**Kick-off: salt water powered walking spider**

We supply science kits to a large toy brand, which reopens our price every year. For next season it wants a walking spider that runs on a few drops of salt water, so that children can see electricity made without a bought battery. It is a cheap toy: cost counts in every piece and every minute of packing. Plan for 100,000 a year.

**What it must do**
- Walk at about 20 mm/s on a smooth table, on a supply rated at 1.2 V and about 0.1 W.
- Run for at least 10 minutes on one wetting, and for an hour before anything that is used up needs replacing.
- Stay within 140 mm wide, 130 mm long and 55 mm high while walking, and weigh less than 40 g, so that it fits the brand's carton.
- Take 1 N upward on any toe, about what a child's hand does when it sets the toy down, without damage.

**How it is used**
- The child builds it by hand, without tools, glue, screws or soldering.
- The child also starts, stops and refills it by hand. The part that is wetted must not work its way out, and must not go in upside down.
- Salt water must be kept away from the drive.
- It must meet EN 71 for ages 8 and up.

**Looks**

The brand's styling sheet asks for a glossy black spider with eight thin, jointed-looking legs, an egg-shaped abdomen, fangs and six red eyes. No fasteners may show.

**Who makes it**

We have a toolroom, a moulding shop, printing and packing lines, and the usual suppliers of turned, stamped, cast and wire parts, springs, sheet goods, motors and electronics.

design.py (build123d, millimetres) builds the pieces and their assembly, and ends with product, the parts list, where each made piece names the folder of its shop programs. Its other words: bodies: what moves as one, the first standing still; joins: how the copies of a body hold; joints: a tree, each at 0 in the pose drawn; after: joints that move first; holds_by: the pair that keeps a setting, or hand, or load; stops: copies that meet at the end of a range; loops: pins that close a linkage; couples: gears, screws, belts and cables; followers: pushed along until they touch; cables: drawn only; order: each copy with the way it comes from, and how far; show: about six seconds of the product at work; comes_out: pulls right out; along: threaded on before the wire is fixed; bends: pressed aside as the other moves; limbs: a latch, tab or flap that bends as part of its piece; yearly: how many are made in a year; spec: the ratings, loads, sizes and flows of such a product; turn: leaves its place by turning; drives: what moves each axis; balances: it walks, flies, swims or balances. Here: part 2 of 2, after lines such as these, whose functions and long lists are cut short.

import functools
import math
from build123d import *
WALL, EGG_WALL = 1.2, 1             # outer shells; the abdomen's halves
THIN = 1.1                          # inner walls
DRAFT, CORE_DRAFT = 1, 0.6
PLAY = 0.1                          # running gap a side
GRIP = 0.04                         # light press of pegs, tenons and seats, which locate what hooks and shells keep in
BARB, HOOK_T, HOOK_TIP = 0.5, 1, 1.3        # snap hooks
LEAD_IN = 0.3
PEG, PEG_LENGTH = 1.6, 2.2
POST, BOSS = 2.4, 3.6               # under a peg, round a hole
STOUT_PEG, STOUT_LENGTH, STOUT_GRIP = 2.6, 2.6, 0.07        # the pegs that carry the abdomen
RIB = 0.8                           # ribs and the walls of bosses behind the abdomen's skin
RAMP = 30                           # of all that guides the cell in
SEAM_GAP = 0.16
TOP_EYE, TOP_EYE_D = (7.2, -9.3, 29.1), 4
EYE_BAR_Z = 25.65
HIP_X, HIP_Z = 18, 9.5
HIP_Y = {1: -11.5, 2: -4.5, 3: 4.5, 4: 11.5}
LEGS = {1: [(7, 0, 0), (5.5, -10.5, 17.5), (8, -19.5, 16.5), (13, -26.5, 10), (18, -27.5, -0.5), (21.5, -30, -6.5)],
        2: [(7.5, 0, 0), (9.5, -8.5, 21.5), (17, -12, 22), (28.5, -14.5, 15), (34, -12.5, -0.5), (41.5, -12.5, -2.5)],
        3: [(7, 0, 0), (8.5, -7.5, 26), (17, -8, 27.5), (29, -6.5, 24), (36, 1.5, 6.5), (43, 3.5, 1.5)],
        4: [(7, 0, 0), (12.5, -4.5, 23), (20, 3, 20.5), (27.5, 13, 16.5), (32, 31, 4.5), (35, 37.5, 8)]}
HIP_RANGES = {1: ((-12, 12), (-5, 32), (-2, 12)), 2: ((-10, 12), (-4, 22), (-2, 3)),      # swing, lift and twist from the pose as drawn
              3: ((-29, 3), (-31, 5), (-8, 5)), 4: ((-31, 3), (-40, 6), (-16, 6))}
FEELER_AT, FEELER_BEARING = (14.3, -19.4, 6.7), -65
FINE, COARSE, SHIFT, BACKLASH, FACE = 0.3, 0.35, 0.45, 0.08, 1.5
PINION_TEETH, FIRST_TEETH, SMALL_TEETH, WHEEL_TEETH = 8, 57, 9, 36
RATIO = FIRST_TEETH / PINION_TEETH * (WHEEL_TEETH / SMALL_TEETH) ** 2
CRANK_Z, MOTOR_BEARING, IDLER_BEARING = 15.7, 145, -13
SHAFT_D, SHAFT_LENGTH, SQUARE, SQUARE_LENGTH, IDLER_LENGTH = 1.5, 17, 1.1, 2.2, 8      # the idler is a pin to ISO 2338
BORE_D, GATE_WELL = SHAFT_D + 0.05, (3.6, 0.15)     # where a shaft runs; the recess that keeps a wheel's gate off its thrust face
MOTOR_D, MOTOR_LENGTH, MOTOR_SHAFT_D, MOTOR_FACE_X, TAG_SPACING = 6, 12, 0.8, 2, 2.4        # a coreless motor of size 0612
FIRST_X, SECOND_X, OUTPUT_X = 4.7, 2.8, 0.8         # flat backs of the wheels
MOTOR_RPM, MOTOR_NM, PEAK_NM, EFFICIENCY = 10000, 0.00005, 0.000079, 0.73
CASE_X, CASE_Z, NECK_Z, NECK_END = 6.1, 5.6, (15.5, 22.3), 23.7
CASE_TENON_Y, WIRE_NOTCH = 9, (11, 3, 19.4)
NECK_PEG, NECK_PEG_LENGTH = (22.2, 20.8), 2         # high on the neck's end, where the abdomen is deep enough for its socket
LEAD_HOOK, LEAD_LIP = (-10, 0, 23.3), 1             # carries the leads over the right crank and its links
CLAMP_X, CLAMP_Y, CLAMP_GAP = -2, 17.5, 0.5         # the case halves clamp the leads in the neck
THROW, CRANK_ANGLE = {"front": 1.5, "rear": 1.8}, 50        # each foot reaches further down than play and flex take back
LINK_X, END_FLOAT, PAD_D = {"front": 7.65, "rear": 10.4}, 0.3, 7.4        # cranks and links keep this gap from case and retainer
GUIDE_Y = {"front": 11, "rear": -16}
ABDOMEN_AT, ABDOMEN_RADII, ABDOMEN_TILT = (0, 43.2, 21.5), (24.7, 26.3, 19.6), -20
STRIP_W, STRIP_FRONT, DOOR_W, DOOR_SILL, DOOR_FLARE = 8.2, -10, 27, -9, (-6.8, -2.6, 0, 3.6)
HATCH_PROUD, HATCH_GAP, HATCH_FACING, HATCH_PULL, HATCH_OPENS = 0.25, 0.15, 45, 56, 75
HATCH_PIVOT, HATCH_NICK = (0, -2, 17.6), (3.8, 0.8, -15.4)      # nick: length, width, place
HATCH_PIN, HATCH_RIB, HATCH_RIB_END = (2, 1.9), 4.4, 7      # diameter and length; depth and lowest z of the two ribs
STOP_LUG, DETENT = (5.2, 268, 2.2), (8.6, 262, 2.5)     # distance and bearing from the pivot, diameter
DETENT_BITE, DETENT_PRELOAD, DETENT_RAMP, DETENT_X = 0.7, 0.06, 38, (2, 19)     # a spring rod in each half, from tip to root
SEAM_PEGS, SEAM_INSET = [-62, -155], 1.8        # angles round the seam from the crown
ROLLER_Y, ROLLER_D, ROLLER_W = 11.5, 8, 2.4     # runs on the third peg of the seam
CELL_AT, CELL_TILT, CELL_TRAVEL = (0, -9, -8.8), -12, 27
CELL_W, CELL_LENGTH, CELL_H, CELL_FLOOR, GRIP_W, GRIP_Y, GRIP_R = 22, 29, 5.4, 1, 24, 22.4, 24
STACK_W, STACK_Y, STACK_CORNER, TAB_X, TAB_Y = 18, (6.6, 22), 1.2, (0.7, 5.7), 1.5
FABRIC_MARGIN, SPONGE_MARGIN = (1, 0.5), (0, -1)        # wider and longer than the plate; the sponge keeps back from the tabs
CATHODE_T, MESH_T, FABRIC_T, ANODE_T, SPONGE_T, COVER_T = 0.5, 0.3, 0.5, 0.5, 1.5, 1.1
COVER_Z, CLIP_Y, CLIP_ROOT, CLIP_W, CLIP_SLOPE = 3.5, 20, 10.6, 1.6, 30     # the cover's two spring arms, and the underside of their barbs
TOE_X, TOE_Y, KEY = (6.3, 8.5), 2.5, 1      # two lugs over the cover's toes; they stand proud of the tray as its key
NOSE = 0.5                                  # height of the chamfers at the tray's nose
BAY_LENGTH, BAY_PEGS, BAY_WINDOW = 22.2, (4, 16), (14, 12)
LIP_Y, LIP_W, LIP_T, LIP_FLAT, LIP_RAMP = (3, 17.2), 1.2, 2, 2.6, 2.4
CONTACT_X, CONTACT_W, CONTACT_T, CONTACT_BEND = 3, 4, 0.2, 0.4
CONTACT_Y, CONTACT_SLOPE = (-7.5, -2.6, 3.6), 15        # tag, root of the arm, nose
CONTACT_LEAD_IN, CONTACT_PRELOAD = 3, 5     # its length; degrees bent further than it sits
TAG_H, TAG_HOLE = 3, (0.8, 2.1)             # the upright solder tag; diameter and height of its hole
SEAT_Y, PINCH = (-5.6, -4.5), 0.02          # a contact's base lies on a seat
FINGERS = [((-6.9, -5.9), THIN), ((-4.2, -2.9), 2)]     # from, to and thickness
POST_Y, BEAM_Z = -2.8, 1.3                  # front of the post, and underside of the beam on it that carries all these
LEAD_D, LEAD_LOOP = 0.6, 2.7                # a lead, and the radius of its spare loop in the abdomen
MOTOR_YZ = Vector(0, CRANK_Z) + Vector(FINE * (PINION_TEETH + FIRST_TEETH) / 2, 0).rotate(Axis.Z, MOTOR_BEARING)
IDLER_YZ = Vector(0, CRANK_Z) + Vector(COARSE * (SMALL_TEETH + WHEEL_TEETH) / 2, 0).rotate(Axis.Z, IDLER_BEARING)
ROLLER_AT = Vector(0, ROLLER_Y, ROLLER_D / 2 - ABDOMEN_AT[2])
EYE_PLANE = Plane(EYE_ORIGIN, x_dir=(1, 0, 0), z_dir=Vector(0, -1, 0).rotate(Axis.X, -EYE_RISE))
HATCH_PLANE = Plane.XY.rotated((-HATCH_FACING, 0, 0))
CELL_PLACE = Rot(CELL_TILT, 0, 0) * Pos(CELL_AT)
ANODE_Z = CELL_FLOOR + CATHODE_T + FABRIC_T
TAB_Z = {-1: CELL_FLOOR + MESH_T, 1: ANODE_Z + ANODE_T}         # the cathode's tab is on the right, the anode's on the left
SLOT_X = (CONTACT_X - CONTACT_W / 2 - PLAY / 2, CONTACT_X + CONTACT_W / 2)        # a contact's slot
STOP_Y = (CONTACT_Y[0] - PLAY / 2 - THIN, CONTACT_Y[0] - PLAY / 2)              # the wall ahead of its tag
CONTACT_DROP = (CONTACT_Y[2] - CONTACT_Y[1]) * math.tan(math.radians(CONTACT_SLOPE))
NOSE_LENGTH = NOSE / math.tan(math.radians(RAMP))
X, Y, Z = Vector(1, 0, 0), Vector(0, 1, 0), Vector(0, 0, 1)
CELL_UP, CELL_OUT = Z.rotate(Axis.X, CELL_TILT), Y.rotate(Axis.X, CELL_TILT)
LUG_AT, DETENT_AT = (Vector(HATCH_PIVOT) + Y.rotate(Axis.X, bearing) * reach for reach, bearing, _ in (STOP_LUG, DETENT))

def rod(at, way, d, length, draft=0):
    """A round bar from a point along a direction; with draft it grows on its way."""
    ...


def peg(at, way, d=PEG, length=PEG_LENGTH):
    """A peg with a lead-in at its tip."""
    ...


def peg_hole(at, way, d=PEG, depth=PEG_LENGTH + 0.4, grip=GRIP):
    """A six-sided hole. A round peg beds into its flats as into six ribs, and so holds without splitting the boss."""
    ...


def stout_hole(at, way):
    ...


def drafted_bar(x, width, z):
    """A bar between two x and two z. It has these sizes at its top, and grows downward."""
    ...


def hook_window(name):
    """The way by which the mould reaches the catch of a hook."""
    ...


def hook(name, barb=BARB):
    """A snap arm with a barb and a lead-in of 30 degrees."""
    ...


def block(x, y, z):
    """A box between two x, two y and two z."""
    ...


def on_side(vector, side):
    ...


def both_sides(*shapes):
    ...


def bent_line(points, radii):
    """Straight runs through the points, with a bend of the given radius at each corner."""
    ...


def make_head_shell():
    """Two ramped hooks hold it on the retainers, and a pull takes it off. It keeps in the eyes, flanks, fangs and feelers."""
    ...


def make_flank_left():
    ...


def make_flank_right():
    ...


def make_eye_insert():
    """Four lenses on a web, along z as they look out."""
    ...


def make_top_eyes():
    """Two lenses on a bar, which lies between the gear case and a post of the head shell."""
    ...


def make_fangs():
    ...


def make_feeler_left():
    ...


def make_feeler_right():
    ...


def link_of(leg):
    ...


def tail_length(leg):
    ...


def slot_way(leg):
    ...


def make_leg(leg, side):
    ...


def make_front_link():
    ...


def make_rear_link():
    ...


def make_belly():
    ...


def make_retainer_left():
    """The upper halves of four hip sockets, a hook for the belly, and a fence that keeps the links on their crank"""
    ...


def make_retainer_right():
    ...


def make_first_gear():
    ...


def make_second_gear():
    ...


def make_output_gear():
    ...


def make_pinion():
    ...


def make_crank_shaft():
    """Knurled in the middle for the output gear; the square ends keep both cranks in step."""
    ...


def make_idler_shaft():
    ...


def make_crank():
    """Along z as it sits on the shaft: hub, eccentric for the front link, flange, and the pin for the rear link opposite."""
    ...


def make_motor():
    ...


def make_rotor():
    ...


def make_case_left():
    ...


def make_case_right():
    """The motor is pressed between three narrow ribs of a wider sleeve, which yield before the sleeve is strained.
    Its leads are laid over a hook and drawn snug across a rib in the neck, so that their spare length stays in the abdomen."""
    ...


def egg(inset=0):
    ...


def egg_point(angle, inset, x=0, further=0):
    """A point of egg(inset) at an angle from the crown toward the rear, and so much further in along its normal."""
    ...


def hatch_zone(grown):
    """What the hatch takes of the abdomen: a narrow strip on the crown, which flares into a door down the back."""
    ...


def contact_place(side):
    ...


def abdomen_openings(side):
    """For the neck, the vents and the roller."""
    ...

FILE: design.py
def cored_boss(at, way, hole):
    """A tube from a point out to the skin, hollow down to it, so that it leaves no sink mark."""
    return rod(at, way, hole + 2 * RIB, 25, CORE_DRAFT) - rod(at, way, hole - 2 * LEAD_IN, 25, -CORE_DRAFT)


def crossed_ribs(angle, reach=0):
    """What a peg of the right half's seam is made of, from its tip to the skin. One of the two ribs reaches so much further outward."""
    at, half = egg_point(angle, EGG_WALL, 0, SEAM_INSET), STOUT_PEG / 2
    place = Plane(at + X * STOUT_LENGTH, x_dir=egg_point(angle, EGG_WALL) - at, z_dir=X)
    return place * (drafted_bar((-half, half + reach), RIB - PLAY, (-25, 0)) + drafted_bar(((PLAY - RIB) / 2, (RIB - PLAY) / 2), STOUT_PEG, (-25, 0)))


def abdomen_half(side):
    """Pegs locate the halves on each other, on the neck and on the bay. Two hooks at the bottom take each other; their windows let in air.
    A rib in each half shuts a contact into its slot, and a rod presses on the hatch's cam."""
    way, neck, name = X * side, Vector(0, *NECK_PEG) - Vector(ABDOMEN_AT), "abdomen left" if side > 0 else "abdomen right"
    edge = way * (STRIP_W / 2 + HATCH_GAP)
    lug = (LUG_AT - HATCH_PIVOT).rotate(Axis.X, HATCH_OPENS)
    open_stop = lug + HATCH_PIVOT + X.cross(lug).normalized() * (STOP_LUG[2] + POST + 0.04) / 2
    shut_stop = egg_point(75, WALL - HATCH_PROUD, DOOR_W / 2, POST / 2)
    seam = [egg_point(angle, EGG_WALL, 0, SEAM_INSET) for angle in SEAM_PEGS]
    pivot, socket, axle = edge + HATCH_PIVOT, neck + way * (CASE_X + 0.02), ROLLER_AT + way * (ROLLER_W / 2 + 2 * PLAY)
    bay = [(CELL_PLACE * Pos(side * (CELL_W / 2 + THIN + 0.2), y, -PLAY)).position for y in BAY_PEGS]
    keeper = Plane((contact_place(side) * Pos(side * (CONTACT_W / 2 + 1.5 * PLAY), CONTACT_Y[0], TAG_HOLE[1])).position, x_dir=CELL_OUT, z_dir=-way)
    with BuildPart() as room:
        add(egg(EGG_WALL))
        add([cored_boss(pivot, way, HATCH_PIN[0] + 2 * PLAY), cored_boss(socket, way, STOUT_PEG), *(cored_boss(at, way, PEG) for at in bay)], mode=Mode.SUBTRACT)
        add([rod(at, way, POST, 25, CORE_DRAFT) for at in (open_stop + edge, (side * (DOOR_W / 2 - 1.5), shut_stop.Y, shut_stop.Z))], mode=Mode.SUBTRACT)
        add(keeper * drafted_bar((-THIN, THIN), RIB, (-25, 0)), mode=Mode.SUBTRACT)
        if side > 0:
            add([cored_boss(axle, X, PEG), *(cored_boss(at - X * 0.5, X, STOUT_PEG) for at in seam)], mode=Mode.SUBTRACT)
        else:
            add([rod(axle, -X, POST, 25, CORE_DRAFT), *(crossed_ribs(angle, SEAM_INSET) for angle in SEAM_PEGS)], mode=Mode.SUBTRACT)
    with BuildPart() as half:
        add(egg())
        add(room.part, mode=Mode.SUBTRACT)
        split(bisect_by=Plane.YZ, keep=Keep.TOP if side > 0 else Keep.BOTTOM)
        add(block((-SEAM_GAP / 2, SEAM_GAP / 2), (-30, 30), (-30, 30)) - egg(WALL / 3), mode=Mode.SUBTRACT)       # the seam's shadow line
        add(hatch_zone(HATCH_GAP) - rod(Vector(0, shut_stop.Y, shut_stop.Z) - way, way, POST - 0.3, 25, CORE_DRAFT), mode=Mode.SUBTRACT)
        add(abdomen_openings(side), mode=Mode.SUBTRACT)
        add(hook(name) & egg(WALL / 2))
        add([hook_window(name), stout_hole(socket, way), *(peg_hole(at, way) for at in bay)], mode=Mode.SUBTRACT)
        add(rod(pivot, way, HATCH_PIN[0] + 2 * PLAY, HATCH_PIN[1]), mode=Mode.SUBTRACT)
        spring = rod(DETENT_AT + way * DETENT_X[0], way, DETENT[2], 25, CORE_DRAFT)
        add(spring.chamfer(LEAD_IN, None, [spring.edges().filter_by(GeomType.CIRCLE).sort_by(SortBy.RADIUS)[0]]) & egg(WALL / 2))
        if side > 0:
            add([peg_hole(axle, X), *(rod(at, X, STOUT_PEG - GRIP, STOUT_LENGTH + 0.4, -CORE_DRAFT) for at in seam)], mode=Mode.SUBTRACT)
        else:
            add([peg(at, X, STOUT_PEG, STOUT_LENGTH) & crossed_ribs(angle) for at, angle in zip(seam, SEAM_PEGS)])
            add(peg(axle, X, length=ROLLER_W + 4 * PLAY + PEG_LENGTH))
    return half.part


def make_abdomen_left():
    return abdomen_half(1)


def make_abdomen_right():
    return abdomen_half(-1)


def make_roller():
    """It bears the abdomen, and drags under a fifth as much as a skid would"""
    with BuildPart() as roller:
        add(rod((0, 0, 0), Z, ROLLER_D, ROLLER_W))
        fillet(roller.edges().filter_by(GeomType.CIRCLE).sort_by(Axis.Z)[-1], LEAD_IN)
        Hole(PEG / 2 + PLAY)
        add(rod((0, 0, 0), Z, *GATE_WELL), mode=Mode.SUBTRACT)
    return roller.part


def hatch_cheek():
    """A rib under the strip's edge, which widens into a cam. The detent rides on its arc, and still presses on a flat at either end"""
    reach, bearing, d = DETENT
    flat, pull = reach * math.cos(math.radians(DETENT_RAMP)) - d / 2 + DETENT_PRELOAD, Z.rotate(Axis.X, -HATCH_PULL)
    with BuildPart() as cheek:
        with BuildSketch(Plane.YZ):
            with Locations((0, HATCH_RIB_END)):
                Rectangle(30, 20, align=Align.MIN)
            Ellipse(*(r + HATCH_PROUD - HATCH_RIB - 0.2 for r in ABDOMEN_RADII[1:]), rotation=ABDOMEN_TILT, mode=Mode.SUBTRACT)
        extrude(amount=STRIP_W)
        with BuildSketch(Plane.YZ.shift_origin(HATCH_PIVOT)):
            Circle(reach - d / 2 + DETENT_BITE)
            for facing in (bearing + DETENT_RAMP, bearing - HATCH_OPENS - DETENT_RAMP):
                with PolarLocations(flat, 1, facing):
                    Rectangle(10, 30, align=(Align.MIN, Align.CENTER), mode=Mode.SUBTRACT)
        extrude(amount=STRIP_W)
        with BuildSketch(Plane(pull * 30, x_dir=X, z_dir=-pull)):
            with Locations((STRIP_W / 2 - 0.65, 0)):
                Rectangle(1.6, 60)
        extrude(amount=32, taper=0.55, mode=Mode.INTERSECT)
        add(egg(WALL / 3), mode=Mode.INTERSECT)
    return cheek.part


def make_hatch():
    """Pressing the front of the strip lifts the door. Two detents hold it shut or open against 4 N there, and two lugs stop it under the abdomen's crown."""
    root = X * (STRIP_W / 2 - 0.5)
    with BuildPart() as nick:
        with BuildSketch(Plane.XY.rotated((-HATCH_PULL, 0, 0))):
            with Locations((0, HATCH_NICK[2])):
                SlotOverall(*HATCH_NICK[:2])
        extrude(amount=30)
        add(egg(0.1), mode=Mode.SUBTRACT)
    with BuildPart() as hatch:
        add(egg(-HATCH_PROUD))
        add(egg(WALL - HATCH_PROUD), mode=Mode.SUBTRACT)
        add(hatch_zone(0), mode=Mode.INTERSECT)
        add(nick.part, mode=Mode.SUBTRACT)
        add(both_sides(hatch_cheek()))
        add(both_sides(*(peg(root + at, X, d, HATCH_PIN[1] + 0.5) for at, d in ((HATCH_PIVOT, HATCH_PIN[0]), (LUG_AT, STOP_LUG[2])))))
    return hatch.part


# ---------------------------------------------------------------- cell and contacts

def wedge(y, z, way):
    """The wedge that a lead-in takes off, right across: its slope starts at y and z, and runs to the rear (1) or front (-1), up (1) or down (-1)."""
    run, rise = 4 * way[0], 4 * way[1] * math.tan(math.radians(RAMP))
    corners = [(-GRIP_W, y, z), (-GRIP_W, y + run, z), (-GRIP_W, y + run, z + rise)]
    return Solid.extrude(Face(Wire.make_polygon(corners)), X * 2 * GRIP_W)


def make_cell_bay():
    """A channel for the cell, open below for air. Floor, walls and lips all flare toward the mouth.
    In front, each contact slides in from the side with its lead on, over a seat and under two fingers, which hold it level both ways"""
    inner, floor, top = CELL_W / 2 + 2 * PLAY, -PLAY - THIN, CELL_H + 1.5 * PLAY
    (spine, reach), crest = SLOT_X, TAB_Z[1] + CONTACT_DROP + FINGERS[0][1]
    with BuildPart() as bay:
        add(block((-inner - THIN, inner + THIN), (-THIN, BAY_LENGTH), (floor, -PLAY)))
        add(wedge(BAY_LENGTH - WALL, -PLAY, (1, -1)) & block((-inner, inner), (0, CELL_LENGTH), (floor, top)), mode=Mode.SUBTRACT)
        add(block((-reach - THIN, reach + THIN), (POST_Y, 0), (floor, -PLAY)))
        add(block((-reach - THIN, reach + THIN), (-THIN, 0), (-PLAY, 1.6)))         # the cell's stop
        with BuildSketch(Plane((0, POST_Y, -PLAY))):
            Rectangle(2 * spine - PLAY, -POST_Y, align=(Align.CENTER, Align.MIN))
        extrude(amount=crest + PLAY, taper=DRAFT)
        add(block((-spine, spine), (STOP_Y[0], POST_Y + 2 * PLAY), (BEAM_Z, crest)))
        for side in (1, -1):
            with BuildSketch(Plane((side * (inner + THIN / 2), -THIN, -PLAY))):
                Rectangle(THIN, BAY_LENGTH + THIN, align=(Align.CENTER, Align.MIN))
            extrude(amount=top + LIP_T + PLAY, taper=CORE_DRAFT)
            with BuildSketch(Plane.XY.offset(floor)):
                flare = [(-NOSE, -2 * NOSE_LENGTH), (2 * NOSE, NOSE_LENGTH), (-NOSE, NOSE_LENGTH)]
                Polygon(*((side * (inner + x), BAY_LENGTH + y) for x, y in flare), align=None)
            extrude(amount=2 * CELL_H, dir=Z, taper=CORE_DRAFT, mode=Mode.SUBTRACT)
            for y in LIP_Y:
                lip = block((side * (inner - LIP_W), side * (inner + 0.8)), (y, y + LIP_FLAT + LIP_RAMP - PLAY), (top, top + LIP_T))
                add(lip - wedge(y + LIP_FLAT, top, (1, 1)))
                add(block((side * (inner - LIP_W - 0.4), side * inner), (y - 0.4, y + LIP_FLAT + LIP_RAMP + 0.4), (floor, -PLAY)), mode=Mode.SUBTRACT)
            add([peg((side * inner, y, -PLAY), X * side, length=PEG_LENGTH + THIN) & block((side * (inner + 0.5), side * 20), (-5, 30), (-5, 5)) for y in BAY_PEGS])
            seat = TAB_Z[side] + CONTACT_DROP
            roof = seat + CONTACT_T - PINCH
            add([block((0, side * (reach + 0.5)), SEAT_Y, (BEAM_Z, seat)), block((0, side * reach), STOP_Y, (BEAM_Z, seat + 0.9))])
            for span, thickness in FINGERS:
                finger = block((0, side * reach), span, (roof, roof + thickness))
                add(finger.chamfer(LEAD_IN, None, [finger.edges().filter_by(Axis.Y).group_by(Axis.Z)[0].sort_by(Axis((0, 0, 0), X * side))[-1]]))
        with BuildSketch(Plane((0, sum(STACK_Y) / 2 - 1, floor))):
            RectangleRounded(*BAY_WINDOW, 1.5)
        extrude(amount=THIN, mode=Mode.SUBTRACT)
    return bay.part


def contact_line():
    """The middle of the strip: tag, base, arm and lead-in."""
    tag, root, nose = CONTACT_Y
    heel, corner = Vector(0, tag + CONTACT_T / 2, CONTACT_T / 2), Vector(0, nose, CONTACT_T / 2 - CONTACT_DROP - 0.03)
    tip = corner + Y.rotate(Axis.X, RAMP) * CONTACT_LEAD_IN
    return bent_line([(0, heel.Y, TAG_H), heel, (0, root, heel.Z), corner, tip], [CONTACT_BEND + CONTACT_T / 2] * 3)


def make_contact():
    """A leaf about the underside of its base. Its nose rides over the tray's front bar and drops on a tab with 1.3 N, which holds the cell home.
    The factory solders a lead of the motor into its tag. In the bay the tag stands between wall and finger, and so takes the cell's push and pull."""
    with BuildPart() as contact:
        with BuildSketch(Plane(contact_line() @ 0, x_dir=X, z_dir=-Z)):
            Rectangle(CONTACT_W, CONTACT_T)
        sweep(path=contact_line())
        add(rod((0, CONTACT_Y[0] - 1, TAG_HOLE[1]), Y, TAG_HOLE[0], 2), mode=Mode.SUBTRACT)
    return contact.part


def make_cell_tray():
    """Upside down, the two lugs at its nose ride on the bay's floor, and the lips refuse it at the mouth."""
    inner, ahead = CELL_W / 2 - WALL, STACK_Y[0] - 0.4
    with BuildPart() as tray:
        with BuildSketch():
            RectangleRounded(CELL_W, GRIP_Y + 3, 2.5, align=(Align.CENTER, Align.MIN))
        extrude(amount=CELL_H, taper=DRAFT)
        with BuildSketch(Plane((0, GRIP_Y, 0))):
            RectangleRounded(GRIP_W, CELL_LENGTH - GRIP_Y + 2, 0.8, align=(Align.CENTER, Align.MIN))
        extrude(amount=CELL_H, taper=DRAFT)
        add(rod((0, CELL_LENGTH - GRIP_R, CELL_H), -Z, 2 * GRIP_R - 0.2, CELL_H, DRAFT) + block((-15, 15), (-1, GRIP_Y), (0, CELL_H)), mode=Mode.INTERSECT)
        with BuildSketch(Plane((0, WALL, CELL_H))):
            RectangleRounded(2 * inner, GRIP_Y - WALL, 1.2, align=(Align.CENTER, Align.MIN))
        extrude(amount=CELL_FLOOR - CELL_H, taper=DRAFT, mode=Mode.SUBTRACT)
        with BuildSketch(Plane((0, GRIP_Y + WALL + 1.4, CELL_H))):      # finger slot
            SlotOverall(GRIP_W - 6, 2.8)
        extrude(amount=-CELL_H, taper=DRAFT, mode=Mode.SUBTRACT)
        with BuildSketch(Plane((0, sum(STACK_Y) / 2, 0))):              # air slots
            with GridLocations(7.6, 3, 2, 4):
                Rectangle(6.2, 1.7)
        extrude(amount=CELL_FLOOR, mode=Mode.SUBTRACT)
        add(block((-THIN / 2, THIN / 2), (0.5, ahead), (0.5, COVER_Z)))      # parts the two tabs
        add(block((0, TAB_X[1] + 0.5), (0.5, ahead), (0.5, ANODE_Z)))        # bears the anode's tab
        add(both_sides(block((TAB_X[1] + 0.2, inner + 0.5), (ahead - THIN, ahead), (0.5, COVER_Z))))
        for side in (1, -1):        # the front bar is low where a contact rides over it
            across, bar = (side * THIN / 2, side * (TAB_X[1] + 0.2)), TAB_Z[side] + 0.25
            add([block(across, (-1, WALL + 0.2), (bar, CELL_H)), wedge(NOSE_LENGTH, bar, (-1, -1)) & block(across, (-1, WALL), (0, CELL_H))], mode=Mode.SUBTRACT)
        add(wedge(NOSE_LENGTH, 0, (-1, 1)), mode=Mode.SUBTRACT)
        add(both_sides(block(TOE_X, (2 * PLAY, TOE_Y), (COVER_Z + COVER_T + PLAY / 2, CELL_H + KEY))))
        add(both_sides(block(TOE_X, (WALL + PLAY, TOE_Y + 0.4), (0, CELL_FLOOR))), mode=Mode.SUBTRACT)      # windows under the lugs, which also drain
        add(block((-THIN / 2, THIN / 2), (-1, WALL + 0.2), (COVER_Z, CELL_H)), mode=Mode.SUBTRACT)
        add(block((-2.6, 2.6), (GRIP_Y - 1, GRIP_Y + 2), (COVER_Z, CELL_H)), mode=Mode.SUBTRACT)
        with BuildSketch(Plane.XZ.offset(-CLIP_Y)):         # barbs over the cover's arms, ramped both ways, and the windows under them
            apex = COVER_Z + COVER_T
            foot = apex - (BARB + 0.3) * math.tan(math.radians(CLIP_SLOPE))
            Polygon((inner + 0.3, foot), (inner + 0.3, CELL_H), (inner, CELL_H), (inner - BARB, apex), align=None)
            mirror(about=Plane.YZ)
        extrude(amount=1, both=True)
        add(both_sides(block((inner - THIN, inner - 0.04), (CLIP_Y - 1.4, CLIP_Y + 1.4), (0, CELL_FLOOR))), mode=Mode.SUBTRACT)
    return tray.part


def make_cell_cover():
    """Its toes go under two lugs of the tray. At the rear a spring arm on each side clicks under a barb, and lets go at about 7 N on the tab."""
    inner, rear, bite = CELL_W / 2 - WALL - PLAY, GRIP_Y - PLAY, BARB - PLAY
    with BuildPart() as cover:
        with BuildSketch():
            with Locations((0, WALL + PLAY)):
                RectangleRounded(2 * inner, rear - WALL - PLAY, 1.2, align=(Align.CENTER, Align.MIN))
            with Locations((0, GRIP_Y)):
                RectangleRounded(5, 3.8, 0.6)       # to lift it by
            RectangleRounded(2 * TAB_X[1] + 0.4, 2 * STACK_Y[0] - 0.4, 0.5, mode=Mode.SUBTRACT)
            with Locations(*((side * (inner - CLIP_W - THIN / 2), rear) for side in (1, -1))):
                SlotOverall(2 * (rear - CLIP_ROOT), THIN, rotation=90, mode=Mode.SUBTRACT)
        extrude(amount=COVER_T)
        with BuildSketch(Plane.XZ.offset(-CLIP_ROOT)):      # the bevels that the barbs bear on
            Polygon((inner, COVER_T), (inner - bite, COVER_T), (inner, COVER_T - bite * math.tan(math.radians(CLIP_SLOPE))), align=None)
            mirror(about=Plane.YZ)
        extrude(amount=rear - CLIP_ROOT, dir=Y, mode=Mode.SUBTRACT)
        with BuildSketch(Plane((0, sum(STACK_Y) / 2, COVER_T))):        # ribs
            with GridLocations(0, 3, 1, 5):
                SlotOverall(STACK_W - 5.5, 1.2)
        extrude(amount=0.4, taper=10)
        add(both_sides(block((inner - CLIP_W, inner - CLIP_W + 1), (CLIP_ROOT - 4, CLIP_Y + 1), (COVER_T, CELL_H - COVER_Z))))      # keep the arms from lifting
    return cover.part


def stack_outline(margin=(0, 0)):
    with BuildSketch() as plan:
        with Locations((0, sum(STACK_Y) / 2)):
            RectangleRounded(STACK_W + margin[0], STACK_Y[1] - STACK_Y[0] + margin[1], STACK_CORNER)
    return plan.sketch


def anode_outline():
    """Corners with their radii."""
    (front, rear), half = STACK_Y, STACK_W / 2
    return [(-half, front, STACK_CORNER), (TAB_X[0], front, 0.3), (TAB_X[0], TAB_Y, 0.5), (TAB_X[1], TAB_Y, 0.5), (TAB_X[1], front, 0.3),
            (half, front, STACK_CORNER), (half, rear, STACK_CORNER), (-half, rear, STACK_CORNER)]


def make_anode():
    with BuildPart() as anode:
        with BuildSketch() as plan:
            Polygon(*(corner[:2] for corner in anode_outline()), align=None)
            for x, y, radius in anode_outline():
                fillet(plan.vertices().sort_by_distance((x, y, 0))[0], radius)
        extrude(amount=ANODE_T)
    return anode.part


def make_cathode():
    with BuildPart() as cathode:
        extrude(stack_outline(), amount=CATHODE_T)
        add(block((-TAB_X[1], -TAB_X[0]), (TAB_Y, STACK_Y[0] + 1), (0, MESH_T)))
    return cathode.part


def make_separator():
    with BuildPart() as fabric:
        extrude(stack_outline(FABRIC_MARGIN), amount=FABRIC_T)
    return fabric.part


def make_sponge():
    """Open-cell polyurethane of 4 kPa. Squeezed by a third under the cover, it presses the stack together with 1 N, and follows the plate as that wastes."""
    with BuildPart() as sponge:
        extrude(stack_outline(SPONGE_MARGIN), amount=SPONGE_T)
    return sponge.part


# ---------------------------------------------------------------- the pose of the drive

def shaft_plane(x, yz, angle, way=1):
    """The place of a piece whose z runs across the spider, turned so far from the rear toward the top."""
    return Plane((x, *tuple(yz)[:2]), x_dir=Y.rotate(Axis.X, angle), z_dir=X * way)


def meshed(angle, teeth, other_teeth, bearing):
    """The angle of the wheel that meshes, at that bearing, with one at this angle."""
    return bearing + 180 + 180 / other_teeth - (angle - bearing) * teeth / other_teeth


def link_plane(which, side, crank=CRANK_ANGLE):
    eye = Vector(THROW[which] * (1 if which == "front" else -1), 0).rotate(Axis.Z, crank)
    return shaft_plane(side * LINK_X[which], (eye.X, CRANK_Z + eye.Y), math.degrees(math.atan(eye.Y / (eye.X - GUIDE_Y[which]))))


def hip_plane(leg, side, crank=CRANK_ANGLE):
    """The place of a leg: its tail is in the link's hole, and its pin in the plane of the slot."""
    hip = Vector(HIP_X, HIP_Y[leg], HIP_Z)
    hole = link_plane(link_of(leg), 1, crank).from_local_coords((HIP_Y[leg], HIP_Z - CRANK_Z)) - hip
    outward = Vector(math.sqrt(tail_length(leg) ** 2 - hole.Y ** 2 - hole.Z ** 2), -hole.Y, -hole.Z)
    upward = outward.cross(Z.cross(slot_way(leg)))
    return Plane(on_side(hip, side), x_dir=on_side(outward, side) * side, z_dir=on_side(upward, side))


def tail_ball(leg, side):
    return hip_plane(leg, side).from_local_coords((-side * tail_length(leg), 0, 0))


FIRST_ANGLE = meshed(0, PINION_TEETH, FIRST_TEETH, MOTOR_BEARING + 180)
SECOND_ANGLE = meshed(FIRST_ANGLE, SMALL_TEETH, WHEEL_TEETH, IDLER_BEARING)
OUTPUT_ANGLE = meshed(SECOND_ANGLE, SMALL_TEETH, WHEEL_TEETH, IDLER_BEARING + 180)
ABDOMEN = Pos(ABDOMEN_AT)
CELL = ABDOMEN * CELL_PLACE
SIDES = {"left": 1, "right": -1}

if __name__ == "__main__":
    crank, front_link, rear_link, contact = make_crank(), make_front_link(), make_rear_link(), make_contact()
    assembly = Compound(children=[
        Pos() * make_belly(),  # Belly-1
        Pos() * make_case_left(),  # Gear case left-1
        Pos() * make_case_right(),  # Gear case right-1
        Pos() * make_retainer_left(),  # Retainer left-1
        Pos() * make_retainer_right(),  # Retainer right-1
        Pos() * make_head_shell(),  # Head shell-1
        Pos() * make_flank_left(),  # Flank left-1
        Pos() * make_flank_right(),  # Flank right-1
        EYE_PLANE.location * make_eye_insert(),  # Eye insert-1
        Pos(0, TOP_EYE[1], EYE_BAR_Z) * make_top_eyes(),  # Top eyes-1
        Pos() * make_fangs(),  # Fangs-1
        Pos(FEELER_AT) * make_feeler_left(),  # Feeler left-1
        Pos(-FEELER_AT[0], *FEELER_AT[1:]) * make_feeler_right(),  # Feeler right-1
        shaft_plane(MOTOR_FACE_X, MOTOR_YZ, 90).location * make_motor(),  # Motor-1
        shaft_plane(MOTOR_FACE_X, MOTOR_YZ, 0).location * make_rotor(),  # Motor rotor-1
        shaft_plane(MOTOR_FACE_X + 0.15, MOTOR_YZ, 0).location * make_pinion(),  # Pinion-1
        shaft_plane(FIRST_X, (0, CRANK_Z), FIRST_ANGLE, -1).location * make_first_gear(),  # First gear-1
        shaft_plane(SECOND_X, IDLER_YZ, SECOND_ANGLE, -1).location * make_second_gear(),  # Second gear-1
        shaft_plane(OUTPUT_X, (0, CRANK_Z), OUTPUT_ANGLE, -1).location * make_output_gear(),  # Output gear-1
        shaft_plane(SECOND_X, IDLER_YZ, 0, -1).location * make_idler_shaft(),  # Idler shaft-1
        shaft_plane(0, (0, CRANK_Z), CRANK_ANGLE).location * make_crank_shaft(),  # Crank shaft-1
        *[shaft_plane(0, (0, CRANK_Z), CRANK_ANGLE, side).location * crank for side in (1, -1)],  # Crank
        *[link_plane("front", side).location * front_link for side in (1, -1)],  # Front link
        *[link_plane("rear", side).location * rear_link for side in (1, -1)],  # Rear link
        hip_plane(1, 1).location * make_leg(1, 1),  # First leg left-1
        hip_plane(2, 1).location * make_leg(2, 1),  # Second leg left-1
        hip_plane(3, 1).location * make_leg(3, 1),  # Third leg left-1
        hip_plane(4, 1).location * make_leg(4, 1),  # Fourth leg left-1
        hip_plane(1, -1).location * make_leg(1, -1),  # First leg right-1
        hip_plane(2, -1).location * make_leg(2, -1),  # Second leg right-1
        hip_plane(3, -1).location * make_leg(3, -1),  # Third leg right-1
        hip_plane(4, -1).location * make_leg(4, -1),  # Fourth leg right-1
        ABDOMEN * make_abdomen_left(),  # Abdomen left-1
        ABDOMEN * make_abdomen_right(),  # Abdomen right-1
        ABDOMEN * shaft_plane(-ROLLER_W / 2, (ROLLER_AT.Y, ROLLER_AT.Z), 0).location * make_roller(),  # Roller-1
        ABDOMEN * make_hatch(),  # Hatch-1
        CELL * make_cell_bay(),  # Cell bay-1
        *[ABDOMEN * contact_place(side) * contact for side in (1, -1)],  # Contact
        CELL * make_cell_tray(),  # Cell tray-1
        CELL * Pos(0, 0, CELL_FLOOR) * make_cathode(),  # Air cathode-1
        CELL * Pos(0, 0, CELL_FLOOR + CATHODE_T) * make_separator(),  # Separator-1
        CELL * Pos(0, 0, ANODE_Z) * make_anode(),  # Magnesium plate-1
        CELL * Pos(0, 0, ANODE_Z + ANODE_T) * make_sponge(),  # Sponge-1
        CELL * Pos(0, 0, COVER_Z) * make_cell_cover(),  # Cell cover-1
    ])

BLACK, RED, CLEAR_RED = "#17171a plastic", "#d4201a plastic", "#d81408 clear plastic"
LEG_NAMES = {1: "First leg", 2: "Second leg", 3: "Third leg", 4: "Fourth leg"}
MOTOR = "coreless motor 6 x 12, 1.5 V 0.12 W"


def made(name, material="ABS", finish=BLACK, **more):
    return {name: {"folder": name.lower().replace(" ", "_"), "material": material, "finish": finish, **more}}


def leg_copy(leg, side):
    return f"{LEG_NAMES[leg]} {side}-1"


def link_copy(which, side):
    return f"{which.capitalize()} link-{1 if side == 'left' else 2}"


def hinge(name, on, at, **more):
    return {"name": name, "type": "hinge", "on": on, "moves": name, "at": at, "axis": X, **more}

def hip_range(leg, side):
    swing, lift, twist = HIP_RANGES[leg]
    return {"tilt": swing, "lean": sorted(side * angle for angle in lift), "turn": sorted(side * angle for angle in twist)}


def lead(side, colour):
    """From a tag of the motor over the hook of the gear case, in at its notch, through the clamp in the neck, and in a spare loop to the tag of a contact."""
    tag = Vector(MOTOR_FACE_X - MOTOR_LENGTH - 0.2, MOTOR_YZ.X, MOTOR_YZ.Y + side * TAG_SPACING / 2)
    rest = Vector(LEAD_HOOK) + (1 + side * 0.6, 0, LEAD_D / 2 + PLAY / 2)
    notch, height = WIRE_NOTCH[0] - side * 0.5, WIRE_NOTCH[2] + 1.1 + side * 0.4
    clamp = Vector(CLAMP_X, CLAMP_Y, sum(NECK_Z) / 2 + side * 0.4)
    eye = (ABDOMEN * contact_place(side) * Pos(0, CONTACT_Y[0], TAG_HOLE[1])).position
    rise = (rest.Z - tag.Z) / 2
    way = [(tag, -X), (tag + (-2.1, 2, 1), Vector(0, 2.2, rise).normalized()), (rest - Y, Y), (rest + Y, Y),
           ((rest.X, notch - 2.6, height + 0.7), Y.rotate(Axis.X, -20)), ((-CASE_X, notch, height), X), ((-4.6, notch, height), X),
           ((CLAMP_X, WIRE_NOTCH[0] + 3, height - 0.8), Y.rotate(Axis.X, -20)), (clamp - Y, Y), (clamp + Y * 2, Y),
           ((CLAMP_X + side * 0.7, NECK_END - 1.3, NECK_Z[1] + 1), Z), (eye + CELL_UP * 2 * LEAD_LOOP, CELL_OUT),
           (eye + (CELL_UP + CELL_OUT) * LEAD_LOOP, -CELL_UP), (eye, -CELL_OUT)]
    return {"d": LEAD_D, "finish": colour, "through": [["frame", Vector(at), heading] for at, heading in way]}


def put(*copies, way=None, travel=10):
    return {"put": list(copies), **({"from": Vector(way), "travel": travel} if way else {})}


def put_leg(leg, side, sign):
    """The tail goes into its link, and the leg is tipped down into the belly. There cup, slot and link hold it until the retainer comes."""
    above, angle, out = (0, 18, X * 5.6) if link_of(leg) == "front" else (4, 8, slot_way(4) * 2.6)
    turn = {"at": tail_ball(leg, sign) + Z * above, "axis": on_side(slot_way(leg), sign).cross(Z), "angle": angle}
    return {"put": [leg_copy(leg, side)], "turn": turn, "path": [on_side(out, sign), Z * 25]}


CELL_COPIES = ["Cell tray-1", "Air cathode-1", "Separator-1", "Magnesium plate-1", "Sponge-1", "Cell cover-1"]
HIPS = [(leg, side, sign) for side, sign in SIDES.items() for leg in LEGS]
LINKS = [(which, side, sign) for side, sign in SIDES.items() for which in LINK_X]

product = {
    "name": "Salt water walking spider",
    "yearly": 100000,
    "pieces": {
        **{name: piece for part in ("Belly", "Gear case left", "Gear case right", "Retainer left", "Retainer right", "Head shell", "Flank left",
                                    "Flank right", "Fangs", "Feeler left", "Feeler right", "Abdomen left", "Abdomen right", "Cell bay",
                                    *(f"{name} {side}" for side in SIDES for name in LEG_NAMES.values())) for name, piece in made(part).items()},
        **made("Eye insert", "PC", CLEAR_RED), **made("Top eyes", "PC", CLEAR_RED), **made("Hatch", "PC", CLEAR_RED),
        **made("Cell tray", finish=RED), **made("Cell cover", finish=RED),
        **made("Pinion", "acetal (POM)", "white plastic"), **made("First gear", "acetal (POM)", "orange plastic"),
        **made("Second gear", "acetal (POM)", RED), **made("Output gear", "acetal (POM)", "white plastic"),
        **made("Crank", "acetal (POM)", "white plastic"), **made("Front link", "acetal (POM)"), **made("Rear link", "acetal (POM)"),
        **made("Roller", "acetal (POM)"),
        **made("Crank shaft", "cold-heading steel C10C", "nickel"),
        **made("Contact", "phosphor bronze", "nickel", flexible=True),
        **made("Separator", "fabric", "white fabric"), **made("Sponge", "foam", "grey foam"),
        "Idler shaft": {"bought": f"ISO2338 {SHAFT_D}x{IDLER_LENGTH}"},
        # Both electrodes are bought ready cut, as consumables
        "Magnesium plate": {"bought": "anode plate of magnesium AZ31, 0.5 thick, with a tab", "finish": "aluminium", "material": "magnesium", "grams": 0.27},
        "Air cathode": {"bought": "air cathode, carbon and PTFE on nickel mesh with a bare tab", "finish": "black", "material": "carbon", "grams": 0.25},
        "Motor": {"bought": MOTOR, "finish": "nickel", "material": "steel", "grams": 1.2},
        "Motor rotor": {"bought": MOTOR, "finish": "steel", "material": "steel", "grams": 0.3},
    },
    "bodies": {
        "frame": ["Belly-1"],
        "crank": ["Crank shaft-1", "Output gear-1", "Crank-1", "Crank-2"],
        "second gear": ["Second gear-1"], "first gear": ["First gear-1"], "rotor": ["Motor rotor-1", "Pinion-1"],
        **{f"{side} {which} link": [link_copy(which, side)] for which, side, _ in LINKS},
        **{f"{side} leg {leg}": [leg_copy(leg, side)] for leg, side, _ in HIPS},
        "roller": ["Roller-1"], "hatch": ["Hatch-1"], "cell": CELL_COPIES,
    },
    "joins": [
        *([a, b, "press"] for a, b in [
            ("Gear case left-1", "Gear case right-1"), ("Motor-1", "Gear case right-1"), ("Idler shaft-1", "Gear case right-1"),
            ("Pinion-1", "Motor rotor-1"), ("Output gear-1", "Crank shaft-1"), ("Crank-1", "Crank shaft-1"), ("Crank-2", "Crank shaft-1"),
            ("Fangs-1", "Belly-1"), ("Eye insert-1", "Head shell-1"), ("Top eyes-1", "Head shell-1"), ("Abdomen left-1", "Abdomen right-1")]),
        *([a, b, "press"] for side in SIDES for a, b in [
            (f"Gear case {side}-1", "Belly-1"), (f"Retainer {side}-1", "Belly-1"), (f"Feeler {side}-1", "Belly-1"),
            ("Head shell-1", f"Retainer {side}-1"), (f"Flank {side}-1", f"Retainer {side}-1"),
            (f"Abdomen {side}-1", f"Gear case {side}-1"), ("Cell bay-1", f"Abdomen {side}-1")]),
        *([a, b, "snap"] for side in SIDES for a, b in [
            ("Belly-1", f"Gear case {side}-1"), (f"Retainer {side}-1", "Belly-1"), ("Head shell-1", f"Retainer {side}-1")]),
        ["Abdomen left-1", "Abdomen right-1", "snap"],
        ["Cell cover-1", "Cell tray-1", "snap"],
    ],
    "joints": [
        hinge("crank", "frame", (0, 0, CRANK_Z)),
        hinge("second gear", "frame", (SECOND_X - FACE, IDLER_YZ.X, IDLER_YZ.Y)),
        hinge("first gear", "frame", (FIRST_X - FACE, 0, CRANK_Z)),
        hinge("rotor", "frame", (MOTOR_FACE_X - 1, MOTOR_YZ.X, MOTOR_YZ.Y)),
        *(hinge(f"{side} {which} link", "crank", link_plane(which, sign).origin) for which, side, sign in LINKS),
        *({"name": f"{side} leg {leg}", "type": "ball", "on": "frame", "moves": f"{side} leg {leg}", "at": (sign * HIP_X, HIP_Y[leg], HIP_Z),
           "axis": X * sign, "range": hip_range(leg, sign)} for leg, side, sign in HIPS),
        hinge("roller", "frame", ROLLER_AT + ABDOMEN_AT),
        hinge("hatch", "frame", Vector(ABDOMEN_AT) + HATCH_PIVOT, range=[0, HATCH_OPENS], holds_by=["Hatch-1", "right detent"]),
        {"name": "cell", "type": "slide", "on": "frame", "moves": "cell", "at": (CELL * Pos(0, BAY_LENGTH / 2, CELL_H / 2)).position, "axis": CELL_OUT,
         "range": [0, CELL_TRAVEL], "after": {"hatch": HATCH_OPENS}, "comes_out": True, "holds_by": ["Contact-1", "Magnesium plate-1"]},
    ],
    "stops": [{"joint": "hatch", "at": at, "between": ["Hatch-1", "Abdomen left-1"]} for at in (0, HATCH_OPENS)]
    + [{"joint": "cell", "at": 0, "between": ["Cell tray-1", "Cell bay-1"]}],
    "limbs": [{"name": f"{side} detent", "of": f"Abdomen {side}-1", "at": DETENT_AT + ABDOMEN_AT + X * sign * DETENT_X[1], "range": [0, 3],
               "box": [DETENT_AT + (x, way * DETENT[2] * 0.65, way * DETENT[2] * 0.65)
                       for x, way in zip(sorted((sign * (DETENT_X[0] - 0.5), sign * DETENT_X[1])), (-1, 1))],
               "axis": (DETENT_AT - HATCH_PIVOT).cross(X * sign).normalized()} for side, sign in SIDES.items()],
    "followers": [{"joint": f"{side} detent", "between": [f"{side} detent", "Hatch-1"], "toward": -1} for side in SIDES],
    "loops": [
        *({"between": [f"{side} {which} link", "frame"], "type": "slot", "at": (sign * LINK_X[which], GUIDE_Y[which], CRANK_Z), "axis": X,
           "along": link_plane(which, sign).x_dir} for which, side, sign in LINKS),
        *({"between": [f"{side} {link_of(leg)} link", f"{side} leg {leg}"], "type": "slot", "axis": Z, "along": X, "at": tail_ball(leg, sign)}
          for leg, side, sign in HIPS),
        *({"between": ["frame", f"{side} leg {leg}"], "type": "slot", "axis": Y, "along": on_side(slot_way(leg), sign),
           "at": hip_plane(leg, sign).from_local_coords((0, 0, -0.3))} for leg, side, sign in HIPS),
    ],
    "couples": [
        {"follows": "second gear", "drive": "crank", "ratio": -WHEEL_TEETH / SMALL_TEETH, "between": ["Second gear-1", "Output gear-1"]},
        {"follows": "first gear", "drive": "second gear", "ratio": -WHEEL_TEETH / SMALL_TEETH, "between": ["First gear-1", "Second gear-1"]},
        {"follows": "rotor", "drive": "first gear", "ratio": -FIRST_TEETH / PINION_TEETH, "between": ["Pinion-1", "First gear-1"]},
    ],
    "drives": [{"joint": "crank", "by": ["Motor-1", "Motor rotor-1"], "rated": MOTOR_NM * RATIO * EFFICIENCY, "peak": PEAK_NM * RATIO * EFFICIENCY,
                "speed": 6 * MOTOR_RPM / RATIO}],
    "balances": True,
    "bends": [[f"Contact-{k}", copy] for k, tab in ((1, "Magnesium plate-1"), (2, "Air cathode-1")) for copy in ("Cell tray-1", tab)],
    # One rail: the magnesium-air cell, 0.7 to 1.5 V and 100 mA at most, straight to the motor (40 to 100 mA); there is no driver.
    # Plus: cathode tab, right contact, red lead. Minus: black lead, left contact, magnesium tab. Pulling the cell opens both poles.
    # The motor is supplied with its leads and both contacts soldered on, so the buyer makes no electrical joint.
    "cables": [lead(-1, "red plastic"), lead(1, "black plastic")],
    "order": [
        put("Gear case right-1"),
        {"group": "motor", "steps": [put("Motor-1", "Motor rotor-1"), put("Pinion-1", way=X, travel=4)]}, put("@motor", way=X, travel=16),
        put("Idler shaft-1", way=X),
        {"group": "output", "steps": [put("Crank shaft-1"), put("Output gear-1", way=X, travel=13)]}, put("@output", way=X, travel=15),
        put("Second gear-1", way=X, travel=12), put("First gear-1", way=X), put("Gear case left-1", way=X),
        *(step for (side, sign), k in zip(SIDES.items(), (1, 2)) for step in (
            put(f"Front link-{k}", way=X * sign, travel=6), put(f"Crank-{k}", way=X * sign, travel=6), put(f"Rear link-{k}", way=X * sign, travel=4))),
        {"group": "cell", "steps": [put(CELL_COPIES[0]), *(put(copy, way=CELL_UP, travel=6) for copy in CELL_COPIES[1:-1]),
                                    {"put": ["Cell cover-1"], "turn": {"at": (CELL * Pos(0, TOE_Y, COVER_Z + COVER_T)).position, "axis": X, "angle": 12},
                                     "path": [CELL_OUT.rotate(Axis.X, 12) * 2, CELL_UP * 6]}]},
        {"group": "abdomen", "steps": [
            put("Abdomen right-1"),
            {"group": "bay", "steps": [put("Cell bay-1"),
                                       *({"put": [f"Contact-{k}"], "path": [X * sign * (CONTACT_W + 0.7), CELL_UP * 9]} for k, sign in ((1, 1), (2, -1))),
                                       put("@cell", way=CELL_OUT, travel=CELL_TRAVEL)]},
            put("@bay", way=X, travel=20), put("Roller-1", way=X, travel=7),
            {"put": ["Hatch-1"], "path": [X * (PEG_LENGTH + 0.2), HATCH_PLANE.z_dir * 25]}]},
        put("@abdomen", way=-X, travel=28), put("Abdomen left-1", way=X, travel=18),
        put("Belly-1", way=-Z, travel=14),
        *(step for side, sign in SIDES.items() for step in (*(put_leg(leg, side, sign) for leg in LEGS), put(f"Retainer {side}-1", way=Z, travel=35))),
        {"put": ["Fangs-1"], "path": [Z * (PEG_LENGTH + 0.3), -Y * 12]}, put("Feeler left-1", "Feeler right-1", way=Z, travel=4),
        put("Flank left-1", "Flank right-1", way=Z, travel=32),
        {"group": "head", "steps": [put("Head shell-1"), put("Eye insert-1", way=-EYE_PLANE.z_dir, travel=12), put("Top eyes-1", way=-Z, travel=25)]},
        {"put": ["@head"], "path": [Z * 3.2, -Y * 0.7, Z * 32]},
    ],
    "show": [{"move": {"hatch": HATCH_OPENS}, "seconds": 0.8}, {"move": {"cell": CELL_TRAVEL - 3}, "seconds": 0.8}, {"move": {"cell": 0}, "seconds": 0.7},
             {"move": {"hatch": 0}, "seconds": 0.7}, {"move": {"crank": 720}, "seconds": 3, "steady": True}],
    "spec": {"grams": 32, "size": [120, 110, 45], "volts": 1.2, "watts": 0.1},
}
